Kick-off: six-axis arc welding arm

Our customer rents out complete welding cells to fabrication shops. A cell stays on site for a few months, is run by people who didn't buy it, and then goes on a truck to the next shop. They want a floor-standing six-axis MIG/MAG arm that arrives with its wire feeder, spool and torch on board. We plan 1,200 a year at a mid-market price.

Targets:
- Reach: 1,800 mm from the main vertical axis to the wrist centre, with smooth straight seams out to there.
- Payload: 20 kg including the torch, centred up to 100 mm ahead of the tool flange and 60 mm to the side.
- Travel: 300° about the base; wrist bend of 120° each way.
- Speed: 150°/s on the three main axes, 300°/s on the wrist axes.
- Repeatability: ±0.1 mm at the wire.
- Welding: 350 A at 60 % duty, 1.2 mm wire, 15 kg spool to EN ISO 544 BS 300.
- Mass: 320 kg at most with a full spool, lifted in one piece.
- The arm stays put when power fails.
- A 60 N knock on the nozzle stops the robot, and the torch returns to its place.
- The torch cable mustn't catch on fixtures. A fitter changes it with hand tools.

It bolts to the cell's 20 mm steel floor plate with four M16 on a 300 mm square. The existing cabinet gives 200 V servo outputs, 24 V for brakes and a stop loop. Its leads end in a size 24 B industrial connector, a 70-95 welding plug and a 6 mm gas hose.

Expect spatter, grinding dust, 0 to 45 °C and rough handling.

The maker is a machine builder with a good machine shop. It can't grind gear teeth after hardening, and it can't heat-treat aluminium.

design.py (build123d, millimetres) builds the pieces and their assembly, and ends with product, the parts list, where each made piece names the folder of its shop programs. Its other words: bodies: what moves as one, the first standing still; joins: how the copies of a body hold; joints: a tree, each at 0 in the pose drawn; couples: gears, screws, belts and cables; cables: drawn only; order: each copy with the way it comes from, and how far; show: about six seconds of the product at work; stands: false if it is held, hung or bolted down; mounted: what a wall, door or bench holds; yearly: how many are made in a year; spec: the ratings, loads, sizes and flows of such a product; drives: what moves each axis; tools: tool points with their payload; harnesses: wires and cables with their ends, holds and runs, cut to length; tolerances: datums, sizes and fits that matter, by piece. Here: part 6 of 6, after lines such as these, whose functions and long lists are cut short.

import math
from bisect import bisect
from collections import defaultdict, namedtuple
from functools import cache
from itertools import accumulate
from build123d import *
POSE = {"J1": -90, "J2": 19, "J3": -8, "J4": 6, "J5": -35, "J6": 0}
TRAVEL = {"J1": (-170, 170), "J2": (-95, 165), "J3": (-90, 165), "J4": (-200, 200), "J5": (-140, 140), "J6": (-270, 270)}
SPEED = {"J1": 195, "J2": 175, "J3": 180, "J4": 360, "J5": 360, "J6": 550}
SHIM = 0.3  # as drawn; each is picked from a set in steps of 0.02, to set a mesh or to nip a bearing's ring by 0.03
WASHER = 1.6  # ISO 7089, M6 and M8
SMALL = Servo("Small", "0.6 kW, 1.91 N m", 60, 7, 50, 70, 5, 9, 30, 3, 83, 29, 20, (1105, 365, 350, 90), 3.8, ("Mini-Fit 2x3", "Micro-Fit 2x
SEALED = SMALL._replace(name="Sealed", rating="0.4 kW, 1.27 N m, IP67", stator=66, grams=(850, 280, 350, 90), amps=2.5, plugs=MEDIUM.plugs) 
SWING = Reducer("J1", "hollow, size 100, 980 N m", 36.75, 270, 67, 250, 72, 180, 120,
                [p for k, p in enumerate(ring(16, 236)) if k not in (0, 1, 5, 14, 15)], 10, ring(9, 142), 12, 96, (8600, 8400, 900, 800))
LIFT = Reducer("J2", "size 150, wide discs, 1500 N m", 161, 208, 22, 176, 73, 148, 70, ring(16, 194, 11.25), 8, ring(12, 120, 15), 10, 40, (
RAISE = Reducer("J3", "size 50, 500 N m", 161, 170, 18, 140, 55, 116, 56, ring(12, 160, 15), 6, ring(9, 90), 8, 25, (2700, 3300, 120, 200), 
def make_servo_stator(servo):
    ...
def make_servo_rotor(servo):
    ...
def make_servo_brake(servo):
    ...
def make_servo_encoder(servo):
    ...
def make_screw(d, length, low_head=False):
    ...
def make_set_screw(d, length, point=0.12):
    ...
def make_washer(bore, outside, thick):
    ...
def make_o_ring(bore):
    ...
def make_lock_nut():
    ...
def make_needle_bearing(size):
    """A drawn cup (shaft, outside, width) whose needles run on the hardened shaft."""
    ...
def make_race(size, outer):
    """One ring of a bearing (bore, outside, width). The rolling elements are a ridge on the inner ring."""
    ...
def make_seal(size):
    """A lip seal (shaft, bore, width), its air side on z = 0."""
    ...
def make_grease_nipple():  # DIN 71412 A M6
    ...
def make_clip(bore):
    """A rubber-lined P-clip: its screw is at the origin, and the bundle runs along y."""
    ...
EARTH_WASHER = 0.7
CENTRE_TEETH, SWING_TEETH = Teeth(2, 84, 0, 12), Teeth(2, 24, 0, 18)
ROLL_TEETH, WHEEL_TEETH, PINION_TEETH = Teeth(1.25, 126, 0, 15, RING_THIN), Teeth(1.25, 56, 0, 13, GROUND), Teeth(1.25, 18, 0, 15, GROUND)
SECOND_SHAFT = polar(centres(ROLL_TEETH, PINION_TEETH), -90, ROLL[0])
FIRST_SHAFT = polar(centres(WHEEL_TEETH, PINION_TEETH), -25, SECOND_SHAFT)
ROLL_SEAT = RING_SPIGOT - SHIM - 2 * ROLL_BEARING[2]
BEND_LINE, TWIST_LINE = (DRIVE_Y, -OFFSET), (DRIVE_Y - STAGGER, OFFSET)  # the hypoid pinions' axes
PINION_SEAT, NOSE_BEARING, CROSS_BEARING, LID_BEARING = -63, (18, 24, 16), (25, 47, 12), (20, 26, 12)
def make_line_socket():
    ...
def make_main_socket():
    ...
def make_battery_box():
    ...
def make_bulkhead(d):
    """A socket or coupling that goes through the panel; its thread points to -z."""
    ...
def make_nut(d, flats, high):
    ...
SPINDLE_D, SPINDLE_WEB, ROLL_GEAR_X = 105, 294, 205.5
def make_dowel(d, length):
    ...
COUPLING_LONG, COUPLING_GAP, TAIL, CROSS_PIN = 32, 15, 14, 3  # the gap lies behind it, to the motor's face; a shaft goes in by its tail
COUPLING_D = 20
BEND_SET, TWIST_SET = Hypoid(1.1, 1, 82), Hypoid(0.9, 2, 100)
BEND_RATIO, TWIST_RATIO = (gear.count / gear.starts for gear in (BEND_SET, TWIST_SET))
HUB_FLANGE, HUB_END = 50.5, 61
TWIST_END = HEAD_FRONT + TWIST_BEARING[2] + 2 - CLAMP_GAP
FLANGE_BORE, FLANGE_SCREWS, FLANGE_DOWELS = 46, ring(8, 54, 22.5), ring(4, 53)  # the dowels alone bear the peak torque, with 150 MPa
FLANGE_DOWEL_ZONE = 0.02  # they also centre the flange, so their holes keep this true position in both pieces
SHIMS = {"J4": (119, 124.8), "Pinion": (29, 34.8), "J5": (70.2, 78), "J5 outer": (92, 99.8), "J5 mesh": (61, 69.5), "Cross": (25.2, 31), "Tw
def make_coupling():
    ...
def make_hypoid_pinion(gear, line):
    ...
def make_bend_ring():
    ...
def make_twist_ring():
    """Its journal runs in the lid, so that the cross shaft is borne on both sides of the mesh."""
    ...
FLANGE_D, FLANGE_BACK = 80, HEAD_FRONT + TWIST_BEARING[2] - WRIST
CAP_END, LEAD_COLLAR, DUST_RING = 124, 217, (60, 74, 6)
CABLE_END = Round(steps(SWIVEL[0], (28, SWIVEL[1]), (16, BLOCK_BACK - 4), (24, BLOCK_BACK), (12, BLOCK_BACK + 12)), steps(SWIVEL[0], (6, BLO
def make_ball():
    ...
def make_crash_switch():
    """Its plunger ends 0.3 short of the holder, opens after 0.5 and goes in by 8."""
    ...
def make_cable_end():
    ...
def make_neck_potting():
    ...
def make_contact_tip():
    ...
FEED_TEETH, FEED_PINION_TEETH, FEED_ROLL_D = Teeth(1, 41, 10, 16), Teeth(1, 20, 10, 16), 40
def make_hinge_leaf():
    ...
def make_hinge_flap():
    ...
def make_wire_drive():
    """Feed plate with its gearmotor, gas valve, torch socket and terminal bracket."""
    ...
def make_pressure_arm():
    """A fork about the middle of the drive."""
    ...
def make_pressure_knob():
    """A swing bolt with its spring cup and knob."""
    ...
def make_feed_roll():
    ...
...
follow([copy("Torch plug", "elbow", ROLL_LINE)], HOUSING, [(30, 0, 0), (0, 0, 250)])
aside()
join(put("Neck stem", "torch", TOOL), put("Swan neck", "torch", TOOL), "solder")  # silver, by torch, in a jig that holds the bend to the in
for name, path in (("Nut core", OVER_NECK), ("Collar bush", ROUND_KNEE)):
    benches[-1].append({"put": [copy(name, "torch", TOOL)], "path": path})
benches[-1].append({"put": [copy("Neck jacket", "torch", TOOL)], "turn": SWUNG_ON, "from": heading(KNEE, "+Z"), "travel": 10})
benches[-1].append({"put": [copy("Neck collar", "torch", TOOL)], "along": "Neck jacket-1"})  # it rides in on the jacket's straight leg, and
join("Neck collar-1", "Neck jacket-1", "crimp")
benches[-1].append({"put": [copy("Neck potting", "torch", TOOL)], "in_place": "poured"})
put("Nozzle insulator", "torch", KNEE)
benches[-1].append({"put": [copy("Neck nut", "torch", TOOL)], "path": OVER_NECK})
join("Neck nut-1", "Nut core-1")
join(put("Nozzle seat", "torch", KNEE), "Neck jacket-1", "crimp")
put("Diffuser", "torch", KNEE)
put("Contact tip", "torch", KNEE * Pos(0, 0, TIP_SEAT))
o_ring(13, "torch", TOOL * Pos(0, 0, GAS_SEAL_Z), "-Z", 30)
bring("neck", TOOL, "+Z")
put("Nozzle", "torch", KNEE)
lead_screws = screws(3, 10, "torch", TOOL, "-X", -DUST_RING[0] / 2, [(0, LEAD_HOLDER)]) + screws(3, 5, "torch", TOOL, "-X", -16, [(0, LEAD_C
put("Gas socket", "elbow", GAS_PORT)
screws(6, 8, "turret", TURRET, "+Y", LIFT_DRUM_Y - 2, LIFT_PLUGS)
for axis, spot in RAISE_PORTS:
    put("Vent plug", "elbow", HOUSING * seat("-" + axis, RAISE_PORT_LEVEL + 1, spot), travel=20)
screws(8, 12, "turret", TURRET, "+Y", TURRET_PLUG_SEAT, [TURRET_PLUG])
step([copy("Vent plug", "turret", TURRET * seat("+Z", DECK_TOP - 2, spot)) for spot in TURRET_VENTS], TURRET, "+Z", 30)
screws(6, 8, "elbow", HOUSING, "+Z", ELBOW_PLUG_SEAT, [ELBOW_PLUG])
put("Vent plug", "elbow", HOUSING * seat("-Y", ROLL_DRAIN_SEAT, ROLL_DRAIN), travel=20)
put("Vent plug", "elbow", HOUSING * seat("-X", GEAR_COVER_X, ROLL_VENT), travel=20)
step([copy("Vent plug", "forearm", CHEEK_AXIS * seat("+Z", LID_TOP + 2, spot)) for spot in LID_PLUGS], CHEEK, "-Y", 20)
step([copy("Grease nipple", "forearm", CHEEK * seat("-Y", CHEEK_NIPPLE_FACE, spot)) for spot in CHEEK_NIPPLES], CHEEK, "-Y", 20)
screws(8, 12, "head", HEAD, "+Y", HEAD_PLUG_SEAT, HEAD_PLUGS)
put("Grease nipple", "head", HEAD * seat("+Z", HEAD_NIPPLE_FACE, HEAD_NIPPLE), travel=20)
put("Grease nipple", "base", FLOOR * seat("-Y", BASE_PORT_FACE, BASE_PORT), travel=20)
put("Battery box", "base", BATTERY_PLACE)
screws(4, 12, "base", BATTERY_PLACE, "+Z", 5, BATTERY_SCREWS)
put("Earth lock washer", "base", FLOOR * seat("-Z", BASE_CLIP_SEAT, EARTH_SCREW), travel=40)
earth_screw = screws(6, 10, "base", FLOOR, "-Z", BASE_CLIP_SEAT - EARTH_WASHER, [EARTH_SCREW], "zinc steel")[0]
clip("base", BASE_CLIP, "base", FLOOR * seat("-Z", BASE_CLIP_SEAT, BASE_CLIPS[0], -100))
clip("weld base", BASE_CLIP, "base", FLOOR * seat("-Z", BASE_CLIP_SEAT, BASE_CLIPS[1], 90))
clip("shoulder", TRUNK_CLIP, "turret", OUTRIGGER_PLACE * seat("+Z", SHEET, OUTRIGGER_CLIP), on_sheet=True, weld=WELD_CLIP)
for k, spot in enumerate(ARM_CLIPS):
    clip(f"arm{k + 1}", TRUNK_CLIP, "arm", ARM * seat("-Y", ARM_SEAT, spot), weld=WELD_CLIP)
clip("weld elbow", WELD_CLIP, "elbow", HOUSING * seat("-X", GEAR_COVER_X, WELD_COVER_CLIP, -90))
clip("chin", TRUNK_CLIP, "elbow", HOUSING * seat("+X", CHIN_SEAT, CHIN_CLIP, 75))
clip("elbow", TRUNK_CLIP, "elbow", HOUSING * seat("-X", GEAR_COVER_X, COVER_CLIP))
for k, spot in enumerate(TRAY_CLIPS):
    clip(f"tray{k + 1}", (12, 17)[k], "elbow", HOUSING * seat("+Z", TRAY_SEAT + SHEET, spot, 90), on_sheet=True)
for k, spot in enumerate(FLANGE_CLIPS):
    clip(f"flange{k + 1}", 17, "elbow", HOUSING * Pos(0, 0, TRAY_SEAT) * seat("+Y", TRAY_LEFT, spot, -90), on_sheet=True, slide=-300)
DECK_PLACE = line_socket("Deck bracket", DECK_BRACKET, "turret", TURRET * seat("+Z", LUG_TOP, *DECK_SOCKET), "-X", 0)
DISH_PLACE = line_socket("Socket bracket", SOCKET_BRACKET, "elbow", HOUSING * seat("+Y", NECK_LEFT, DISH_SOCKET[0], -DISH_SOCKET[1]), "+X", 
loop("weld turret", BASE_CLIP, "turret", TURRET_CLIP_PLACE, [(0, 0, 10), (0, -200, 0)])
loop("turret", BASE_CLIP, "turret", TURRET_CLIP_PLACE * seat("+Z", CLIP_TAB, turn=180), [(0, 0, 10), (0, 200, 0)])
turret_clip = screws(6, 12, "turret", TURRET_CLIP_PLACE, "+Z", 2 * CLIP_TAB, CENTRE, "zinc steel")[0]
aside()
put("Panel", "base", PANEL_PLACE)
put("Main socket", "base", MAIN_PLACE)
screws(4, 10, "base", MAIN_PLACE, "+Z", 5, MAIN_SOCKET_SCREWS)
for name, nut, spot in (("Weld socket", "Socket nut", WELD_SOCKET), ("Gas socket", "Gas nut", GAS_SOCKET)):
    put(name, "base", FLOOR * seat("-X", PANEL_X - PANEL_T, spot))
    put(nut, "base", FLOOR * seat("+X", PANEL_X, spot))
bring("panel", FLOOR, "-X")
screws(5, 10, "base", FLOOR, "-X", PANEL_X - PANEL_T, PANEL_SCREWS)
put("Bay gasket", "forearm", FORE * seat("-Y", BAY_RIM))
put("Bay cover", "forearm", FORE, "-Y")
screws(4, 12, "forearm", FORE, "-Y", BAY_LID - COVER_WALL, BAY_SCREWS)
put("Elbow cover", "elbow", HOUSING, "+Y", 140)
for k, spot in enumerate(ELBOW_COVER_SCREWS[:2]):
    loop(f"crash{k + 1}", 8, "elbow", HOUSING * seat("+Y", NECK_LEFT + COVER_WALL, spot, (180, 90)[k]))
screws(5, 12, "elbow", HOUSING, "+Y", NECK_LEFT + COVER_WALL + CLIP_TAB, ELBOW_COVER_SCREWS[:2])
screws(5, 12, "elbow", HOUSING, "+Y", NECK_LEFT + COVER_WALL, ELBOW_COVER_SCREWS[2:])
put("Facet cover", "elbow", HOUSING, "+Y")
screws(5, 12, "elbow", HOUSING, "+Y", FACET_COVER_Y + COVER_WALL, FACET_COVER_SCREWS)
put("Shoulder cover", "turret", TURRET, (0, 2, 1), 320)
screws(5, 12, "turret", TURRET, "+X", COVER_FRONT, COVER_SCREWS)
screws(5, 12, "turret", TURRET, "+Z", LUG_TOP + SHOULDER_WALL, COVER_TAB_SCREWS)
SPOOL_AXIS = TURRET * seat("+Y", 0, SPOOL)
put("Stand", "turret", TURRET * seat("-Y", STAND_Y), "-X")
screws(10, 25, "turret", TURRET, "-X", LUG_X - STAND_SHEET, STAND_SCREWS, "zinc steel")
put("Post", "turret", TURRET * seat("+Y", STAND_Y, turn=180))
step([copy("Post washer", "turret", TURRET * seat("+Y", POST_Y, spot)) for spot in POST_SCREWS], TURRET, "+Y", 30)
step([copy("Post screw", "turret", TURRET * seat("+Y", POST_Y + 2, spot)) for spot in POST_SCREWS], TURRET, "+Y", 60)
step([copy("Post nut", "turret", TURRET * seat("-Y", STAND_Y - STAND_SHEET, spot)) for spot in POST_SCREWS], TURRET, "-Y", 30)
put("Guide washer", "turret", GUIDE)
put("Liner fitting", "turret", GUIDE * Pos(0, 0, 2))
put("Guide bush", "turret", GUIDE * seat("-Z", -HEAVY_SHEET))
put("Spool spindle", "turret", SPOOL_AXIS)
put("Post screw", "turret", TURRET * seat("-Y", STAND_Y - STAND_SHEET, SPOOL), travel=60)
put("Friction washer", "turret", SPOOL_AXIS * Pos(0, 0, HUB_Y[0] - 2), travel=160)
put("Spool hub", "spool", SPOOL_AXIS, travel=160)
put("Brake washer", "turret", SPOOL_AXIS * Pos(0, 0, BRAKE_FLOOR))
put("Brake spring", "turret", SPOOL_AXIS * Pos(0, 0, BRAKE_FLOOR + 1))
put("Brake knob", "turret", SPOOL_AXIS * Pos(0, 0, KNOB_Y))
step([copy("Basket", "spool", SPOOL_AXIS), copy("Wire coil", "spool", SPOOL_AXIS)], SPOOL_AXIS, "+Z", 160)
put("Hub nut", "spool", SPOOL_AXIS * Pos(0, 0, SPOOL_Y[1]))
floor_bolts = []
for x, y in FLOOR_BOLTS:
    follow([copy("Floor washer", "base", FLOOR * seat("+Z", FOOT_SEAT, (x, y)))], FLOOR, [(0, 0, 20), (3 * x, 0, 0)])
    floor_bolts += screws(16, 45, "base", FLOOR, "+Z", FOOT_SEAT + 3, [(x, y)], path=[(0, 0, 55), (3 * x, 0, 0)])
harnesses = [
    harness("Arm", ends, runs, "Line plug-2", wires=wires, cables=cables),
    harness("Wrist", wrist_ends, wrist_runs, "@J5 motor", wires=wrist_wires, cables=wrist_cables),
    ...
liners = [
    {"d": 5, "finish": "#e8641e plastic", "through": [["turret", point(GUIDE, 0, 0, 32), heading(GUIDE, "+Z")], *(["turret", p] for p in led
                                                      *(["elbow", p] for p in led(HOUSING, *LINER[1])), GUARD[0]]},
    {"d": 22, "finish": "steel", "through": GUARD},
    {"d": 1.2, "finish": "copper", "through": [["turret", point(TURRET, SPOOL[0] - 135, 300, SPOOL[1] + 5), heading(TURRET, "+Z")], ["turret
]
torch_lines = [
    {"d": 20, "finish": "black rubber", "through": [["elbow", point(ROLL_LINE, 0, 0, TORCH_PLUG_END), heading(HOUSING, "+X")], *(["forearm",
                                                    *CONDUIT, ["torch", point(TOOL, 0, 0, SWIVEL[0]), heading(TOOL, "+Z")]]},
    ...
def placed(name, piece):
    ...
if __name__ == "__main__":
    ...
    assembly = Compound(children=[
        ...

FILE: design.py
        *placed("Spindle seal", make_seal(SEALS["Spindle"])),  # Spindle seal
        *placed("Small stator", make_servo_stator(SMALL)),  # Small stator
        *placed("Small brake", make_servo_brake(SMALL)),  # Small brake
        *placed("Small encoder", make_servo_encoder(SMALL)),  # Small encoder
        *placed("Small rotor", make_servo_rotor(SMALL)),  # Small rotor
        *placed("Sealed stator", make_servo_stator(SEALED)),  # Sealed stator
        *placed("Sealed brake", make_servo_brake(SEALED)),  # Sealed brake
        *placed("Sealed encoder", make_servo_encoder(SEALED)),  # Sealed encoder
        *placed("Sealed rotor", make_servo_rotor(SEALED)),  # Sealed rotor
        *placed("J5 seal", make_seal(SEALS["J5"])),  # J5 seal
        *placed("Cross outer ring", make_race(BEARINGS["Cross"][0], outer=True)),  # Cross outer ring
        *placed("Cross inner ring", make_race(BEARINGS["Cross"][0], outer=False)),  # Cross inner ring
        *placed("J5 outer ring", make_race(BEARINGS["J5"][0], outer=True)),  # J5 outer ring
        *placed("J5 inner ring", make_race(BEARINGS["J5"][0], outer=False)),  # J5 inner ring
        *placed("J5 hypoid ring", make_bend_ring()),  # J5 hypoid ring
        *placed("J6 hypoid ring", make_twist_ring()),  # J6 hypoid ring
        *placed("J5 hypoid pinion", make_hypoid_pinion(BEND_SET, BEND_LINE)),  # J5 hypoid pinion
        *placed("Pinion outer ring", make_race(BEARINGS["Pinion"][0], outer=True)),  # Pinion outer ring
        *placed("Pinion inner ring", make_race(BEARINGS["Pinion"][0], outer=False)),  # Pinion inner ring
        *placed("Lock nut", make_lock_nut()),  # Lock nut
        *placed("Nose bearing", make_needle_bearing(NOSE_BEARING)),  # Nose bearing
        *placed("Lid bearing", make_needle_bearing(LID_BEARING)),  # Lid bearing
        *placed("Coupling", make_coupling()),  # Coupling
        *placed("J4 shim", make_washer(*SHIMS["J4"], SHIM)),  # J4 shim
        *placed("Pinion shim", make_washer(*SHIMS["Pinion"], SHIM)),  # Pinion shim
        *placed("J5 shim", make_washer(*SHIMS["J5"], SHIM)),  # J5 shim
        *placed("J5 outer shim", make_washer(*SHIMS["J5 outer"], SHIM)),  # J5 outer shim
        *placed("J5 mesh shim", make_washer(*SHIMS["J5 mesh"], SHIM)),  # J5 mesh shim
        *placed("Cross shim", make_washer(*SHIMS["Cross"], SHIM)),  # Cross shim
        *placed("Twist shim", make_washer(*SHIMS["Twist"], SHIM)),  # Twist shim
        *placed("J6 shim", make_washer(*SHIMS["J6"], SHIM)),  # J6 shim
        *placed("J6 hypoid pinion", make_hypoid_pinion(TWIST_SET, TWIST_LINE)),  # J6 hypoid pinion
        *placed("Sleeve seal", make_seal(SEALS["Sleeve"])),  # Sleeve seal
        *placed("J6 outer ring", make_race(BEARINGS["J6"][0], outer=True)),  # J6 outer ring
        *placed("J6 inner ring", make_race(BEARINGS["J6"][0], outer=False)),  # J6 inner ring
        *placed("J6 seal", make_seal(SEALS["J6"])),  # J6 seal
        *placed("Cross pin", make_washer(1.8, CROSS_PIN, COUPLING_D)),  # Cross pin
        *placed("Wire drive", make_wire_drive()),  # Wire drive
        *placed("Feed pinion", make_feed_pinion()),  # Feed pinion
        *placed("Feed roll", make_feed_roll()),  # Feed roll
        *placed("Pressure roll", make_pressure_roll()),  # Pressure roll
        *placed("Pressure arm", make_pressure_arm()),  # Pressure arm
        *placed("Pressure knob", make_pressure_knob()),  # Pressure knob
        *placed("Hinge leaf", make_hinge_leaf()),  # Hinge leaf
        *placed("Hinge flap", make_hinge_flap()),  # Hinge flap
        *placed("Torch plug", make_torch_plug()),  # Torch plug
        *placed("Control plug", make_control_plug()),  # Control plug
        *placed("Line plug", make_control_plug()),  # Line plug
        *placed("Line socket", make_line_socket()),  # Line socket
        *placed("Power plug", make_power_plug()),  # Power plug
        *placed("Tool pin", make_dowel(4, 10)),  # Tool pin
        *placed("Small dowel", make_dowel(4, 12)),  # Small dowel
        *placed("Index pin", make_dowel(3, 8)),  # Index pin
        *placed("Seat pin", make_dowel(2, 8)),  # Seat pin
        *placed("Ball", make_ball()),  # Ball
        *placed("Crash switch", make_crash_switch()),  # Crash switch
        *placed("Cable end", make_cable_end()),  # Cable end
        *placed("Dust ring", make_washer(*DUST_RING)),  # Dust ring
        *placed("Neck potting", make_neck_potting()),  # Neck potting
        *placed("Contact tip", make_contact_tip()),  # Contact tip
        *placed("O-ring 13", make_o_ring(13)),  # O-ring 13
        *placed("Main socket", make_main_socket()),  # Main socket
        *placed("Battery box", make_battery_box()),  # Battery box
        *placed("Weld socket", make_bulkhead(20)),  # Weld socket
        *placed("Socket nut", make_nut(20, 24, 5)),  # Socket nut
        *placed("Gas socket", make_bulkhead(12)),  # Gas socket
        *placed("Gas nut", make_nut(12, 16, 4)),  # Gas nut
        *placed("Vent plug", make_set_screw(8, 10)),  # Vent plug
        *placed("Grease nipple", make_grease_nipple()),  # Grease nipple
        *placed("Pinion screw", make_set_screw(4, 5)),  # Pinion screw
        *placed("Low screw", make_screw(10, 25, low_head=True)),  # Low screw
        *placed("Washer M6", make_washer(6.4, 12, WASHER)),  # Washer M6
        *placed("Washer M8", make_washer(8.4, 16, WASHER)),  # Washer M8
        *placed("Door nut", make_nut(4, 7, 3.2)),  # Door nut
        *placed("Earth lock washer", make_washer(6.4, 11, EARTH_WASHER)),  # Earth lock washer
        *placed("Clip nut", make_nut(6, 10, 5.2)),  # Clip nut
        *placed("Post screw", make_screw(10, 30)),  # Post screw
        *placed("Post nut", make_nut(10, 16, 8.4)),  # Post nut
        *placed("Guide washer", make_washer(10.5, 20, 2)),  # Guide washer
        *placed("Liner fitting", make_liner_fitting()),  # Liner fitting
        *placed("Friction washer", make_washer(26, 50, 2)),  # Friction washer
        *placed("Brake washer", make_washer(25, 35, 1)),  # Brake washer
        *placed("Basket", make_basket()),  # Basket
        *placed("Wire coil", make_wire_coil()),  # Wire coil
        *placed("Clip 8", make_clip(8)),  # Clip 8
        *placed("Clip 10", make_clip(10)),  # Clip 10
        *placed("Clip 12", make_clip(12)),  # Clip 12
        *placed("Clip 15", make_clip(15)),  # Clip 15
        *placed("Clip 17", make_clip(17)),  # Clip 17
        *placed("Clip 18", make_clip(18)),  # Clip 18
        *placed("Clip 24", make_clip(24)),  # Clip 24
        *placed("Screw M3x5", make_screw(3, 5)),  # Screw M3x5
        *placed("Screw M3x10", make_screw(3, 10)),  # Screw M3x10
        *placed("Screw M3x20", make_screw(3, 20)),  # Screw M3x20
        *placed("Screw M4x10", make_screw(4, 10)),  # Screw M4x10
        *placed("Screw M4x12", make_screw(4, 12)),  # Screw M4x12
        *placed("Screw M4x16", make_screw(4, 16)),  # Screw M4x16
        *placed("Screw M4x20", make_screw(4, 20)),  # Screw M4x20
        *placed("Screw M5x10", make_screw(5, 10)),  # Screw M5x10
        *placed("Screw M5x12", make_screw(5, 12)),  # Screw M5x12
        *placed("Screw M5x16", make_screw(5, 16)),  # Screw M5x16
        *placed("Screw M5x20", make_screw(5, 20)),  # Screw M5x20
        *placed("Screw M5x25", make_screw(5, 25)),  # Screw M5x25
        *placed("Screw M5x30", make_screw(5, 30)),  # Screw M5x30
        *placed("Screw M5x45", make_screw(5, 45)),  # Screw M5x45
        *placed("Screw M6x8", make_screw(6, 8)),  # Screw M6x8
        *placed("Screw M6x10", make_screw(6, 10)),  # Screw M6x10
        *placed("Screw M6x12", make_screw(6, 12)),  # Screw M6x12
        *placed("Screw M6x16", make_screw(6, 16)),  # Screw M6x16
        *placed("Screw M6x20", make_screw(6, 20)),  # Screw M6x20
        *placed("Screw M6x25", make_screw(6, 25)),  # Screw M6x25
        *placed("Screw M6x30", make_screw(6, 30)),  # Screw M6x30
        *placed("Screw M6x90", make_screw(6, 90)),  # Screw M6x90
        *placed("Screw M8x12", make_screw(8, 12)),  # Screw M8x12
        *placed("Screw M8x20", make_screw(8, 20)),  # Screw M8x20
        *placed("Screw M8x25", make_screw(8, 25)),  # Screw M8x25
        *placed("Screw M8x30", make_screw(8, 30)),  # Screw M8x30
        *placed("Screw M8x35", make_screw(8, 35)),  # Screw M8x35
        *placed("Screw M8x40", make_screw(8, 40)),  # Screw M8x40
        *placed("Screw M8x45", make_screw(8, 45)),  # Screw M8x45
        *placed("Screw M10x16", make_screw(10, 16)),  # Screw M10x16
        *placed("Screw M10x25", make_screw(10, 25)),  # Screw M10x25
        *placed("Screw M10x30", make_screw(10, 30)),  # Screw M10x30
        *placed("Screw M10x35", make_screw(10, 35)),  # Screw M10x35
        *placed("Screw M12x16", make_screw(12, 16)),  # Screw M12x16
        *placed("Screw M12x30", make_screw(12, 30)),  # Screw M12x30
        *placed("Screw M12x35", make_screw(12, 35)),  # Screw M12x35
        *placed("Screw M12x80", make_screw(12, 80)),  # Screw M12x80
        *placed("Screw M16x45", make_screw(16, 45)),  # Screw M16x45
    ])


def hinge(name, on, moves, frame, side, **more):
    return {"name": name, "type": "hinge", "on": on, "moves": moves, "at": point(frame, 0, 0, 0), "axis": heading(frame, side), **more}


def gears(follows, drive, ratio, follower, driver, **more):
    return {"follows": follows, "drive": drive, "ratio": ratio, "between": [follower, driver], **more}


def dowel_pattern(face, into):
    """Close positions for the flange's dowel holes, which go into that face."""
    return {"general": "ISO 2768-mK", "features": [{"at": [x, y, face + into], "size": "H7", "position": FLANGE_DOWEL_ZONE} for x, y in FLANGE_DOWELS]}


LINKS = ["base", "turret", "arm", "elbow", "forearm", "head", "torch"]
AXES = {"J1": (TURRET_DECK, "+Z"), "J2": (ARM, "+Y"), "J3": (HOUSING, "-Y"), "J4": (FORE * Pos(ROLL_SEAT, 0, 0), "+X"), "J5": (HEAD, "-Y"), "J6": (TOOL, "+Z")}
# Rated and peak torque at each joint in N m: the motor's times ratio and efficiency, or the reducer's limit.
# At full reach J2 holds 1000 with the torch; with 20 kg more it holds 1375, and J3 495.
TORQUE = {"J1": (820, 2450), "J2": (1500, 3700), "J3": (500, 1250), "J4": (78, 230), "J5": (66, 170), "J6": (42, 110)}
STAGE = WHEEL_TEETH.count / PINION_TEETH.count

product = {
    "name": "Six-axis arc welding arm",
    "yearly": 1200,
    "pieces": pieces,

    "bodies": bodies,
    "joins": joins,
    "joints": [
        *(hinge(axis, LINKS[k], LINKS[k + 1], *AXES[axis], range=[end - POSE[axis] for end in TRAVEL[axis]]) for k, axis in enumerate(AXES)),
        *(hinge(f"{axis} rotor", m.body, f"{axis} rotor", m.place, "+Z") for axis, m in motors.items()),
        hinge("J1 centre", "turret", "J1 centre", CENTRE_GEAR_PLACE, "+Z"),
        hinge("J4 second shaft", "elbow", "J4 second shaft", HOUSING * Pos(ROLL_GEAR_X, *SECOND_SHAFT), "+X"),
        hinge("J4 first shaft", "elbow", "J4 first shaft", HOUSING * Pos(ROLL_GEAR_X, *FIRST_SHAFT), "+X"),
        hinge("J6 cross shaft", "head", "J6 cross shaft", CROSS_AXIS * Pos(0, 0, HUB_FLANGE), "+Z"),
        hinge("feed", "elbow", "feed", places["Feed pinion"][0], "+Z"),
        *(hinge(f"{name.lower()} {k}", "elbow", f"{name.lower()} {k}", place, "+Z") for name in ("Feed roll", "Pressure roll") for k, place in enumerate(places[name], 1)),
        hinge("door", "elbow", "door", DOOR_PLACE, "+X", range=[0, 110], holds_by=["Hinge leaf-1", "Hinge flap-1"]),
        hinge("spool", "turret", "spool", SPOOL_AXIS * Pos(0, 0, SPOOL_Y[0]), "+Z", holds_by=["Friction washer-1", "Spool hub-1"]),
    ],
    "couples": [
        gears("J1 centre", "J1", SWING.ratio, "J1 input gear-1", "J1 carrier-1", unit=True),
        gears("J1 rotor", "J1 centre", CENTRE_TEETH.count / SWING_TEETH.count, "Swing pinion-1", "Centre gear-1"),
        gears("J2 rotor", "J2", -LIFT.ratio, "J2 input gear-1", "J2 carrier-1", unit=True),
        gears("J3 rotor", "J3", -RAISE.ratio, "J3 input gear-1", "J3 carrier-1", unit=True),
        gears("J4 second shaft", "J4", -ROLL_TEETH.count / PINION_TEETH.count, "Second countershaft-1", "Roll gear-1"),
        gears("J4 first shaft", "J4 second shaft", -STAGE, "First countershaft-1", "Counter wheel-1"),
        gears("J4 rotor", "J4 first shaft", -STAGE, "Roll pinion-1", "Counter wheel-2"),
        gears("J5 rotor", "J5", BEND_RATIO, "J5 hypoid pinion-1", "J5 hypoid ring-1", unit=True),
        gears("J6 cross shaft", "J6", -1, "Cross gear-1", "Twist gear-1"),
        gears("J6 rotor", "J6 cross shaft", TWIST_RATIO, "J6 hypoid pinion-1", "J6 hypoid ring-1", unit=True),  # it also turns with J5
        *(gears(f"feed roll {k}", "feed", -FEED_PINION_TEETH.count / FEED_TEETH.count, f"Feed roll-{k}", "Feed pinion-1") for k in (1, 2)),
        *(gears(f"pressure roll {k}", f"feed roll {k}", -1, f"Pressure roll-{k}", f"Feed roll-{k}") for k in (1, 2)),
    ],
    "drives": [
        *({"joint": axis, "by": [m.stator, m.rotor], "rated": TORQUE[axis][0], "peak": TORQUE[axis][1], "speed": SPEED[axis], "brake": True,
           **({"with": "J5"} if axis == "J6" else {})} for axis, m in motors.items()),
        {"joint": "feed", "by": ["Wire drive-1", "Feed pinion-1"], "rated": 2, "peak": 4, "speed": 2400},
    ],
    "tools": [{"on": "Flange-1", "at": point(TOOL, 0, 0, 0), "payload_kg": 20}],  # the torch is part of the 20 kg, but is counted on top
    "tolerances": {"Twist gear": dowel_pattern(TWIST_END, -2), "Flange": dowel_pattern(FLANGE_BACK + 2, 2)},
    "harnesses": harnesses,
    "cables": liners + torch_lines,
    "order": benches[0],
    "show": [
        {"move": {"J1": 45, "J2": -8, "J3": -22, "J4": 35, "J5": 8, "J6": -70}, "seconds": 1.4},
        {"move": {"J1": -5, "J2": 22, "J3": 22, "J4": -25, "J5": -12, "J6": 40, "feed": -4900, "spool": 360}, "seconds": 3.2, "steady": True},
        {"move": {"J1": 0, "J2": 0, "J3": 0, "J4": 0, "J5": 0, "J6": 0}, "seconds": 1},
    ],
    "stands": False,
    "mounted": ["Base-1", *floor_bolts],
    # The bare arm's 250 kg, and an estimated 34 kg of torch, feeder, stand and full spool.
    "spec": {"grams": 284000, "mates": [["Base-1", "holes 300"]],
             "flows": [{"of": "argon", "bar": 0.2, "in": point(TOOL, 0, 0, CABLE_END.outside[0][1] + 2), "out": point(KNEE, 6, 0, 120), "bore": 2}]},
}
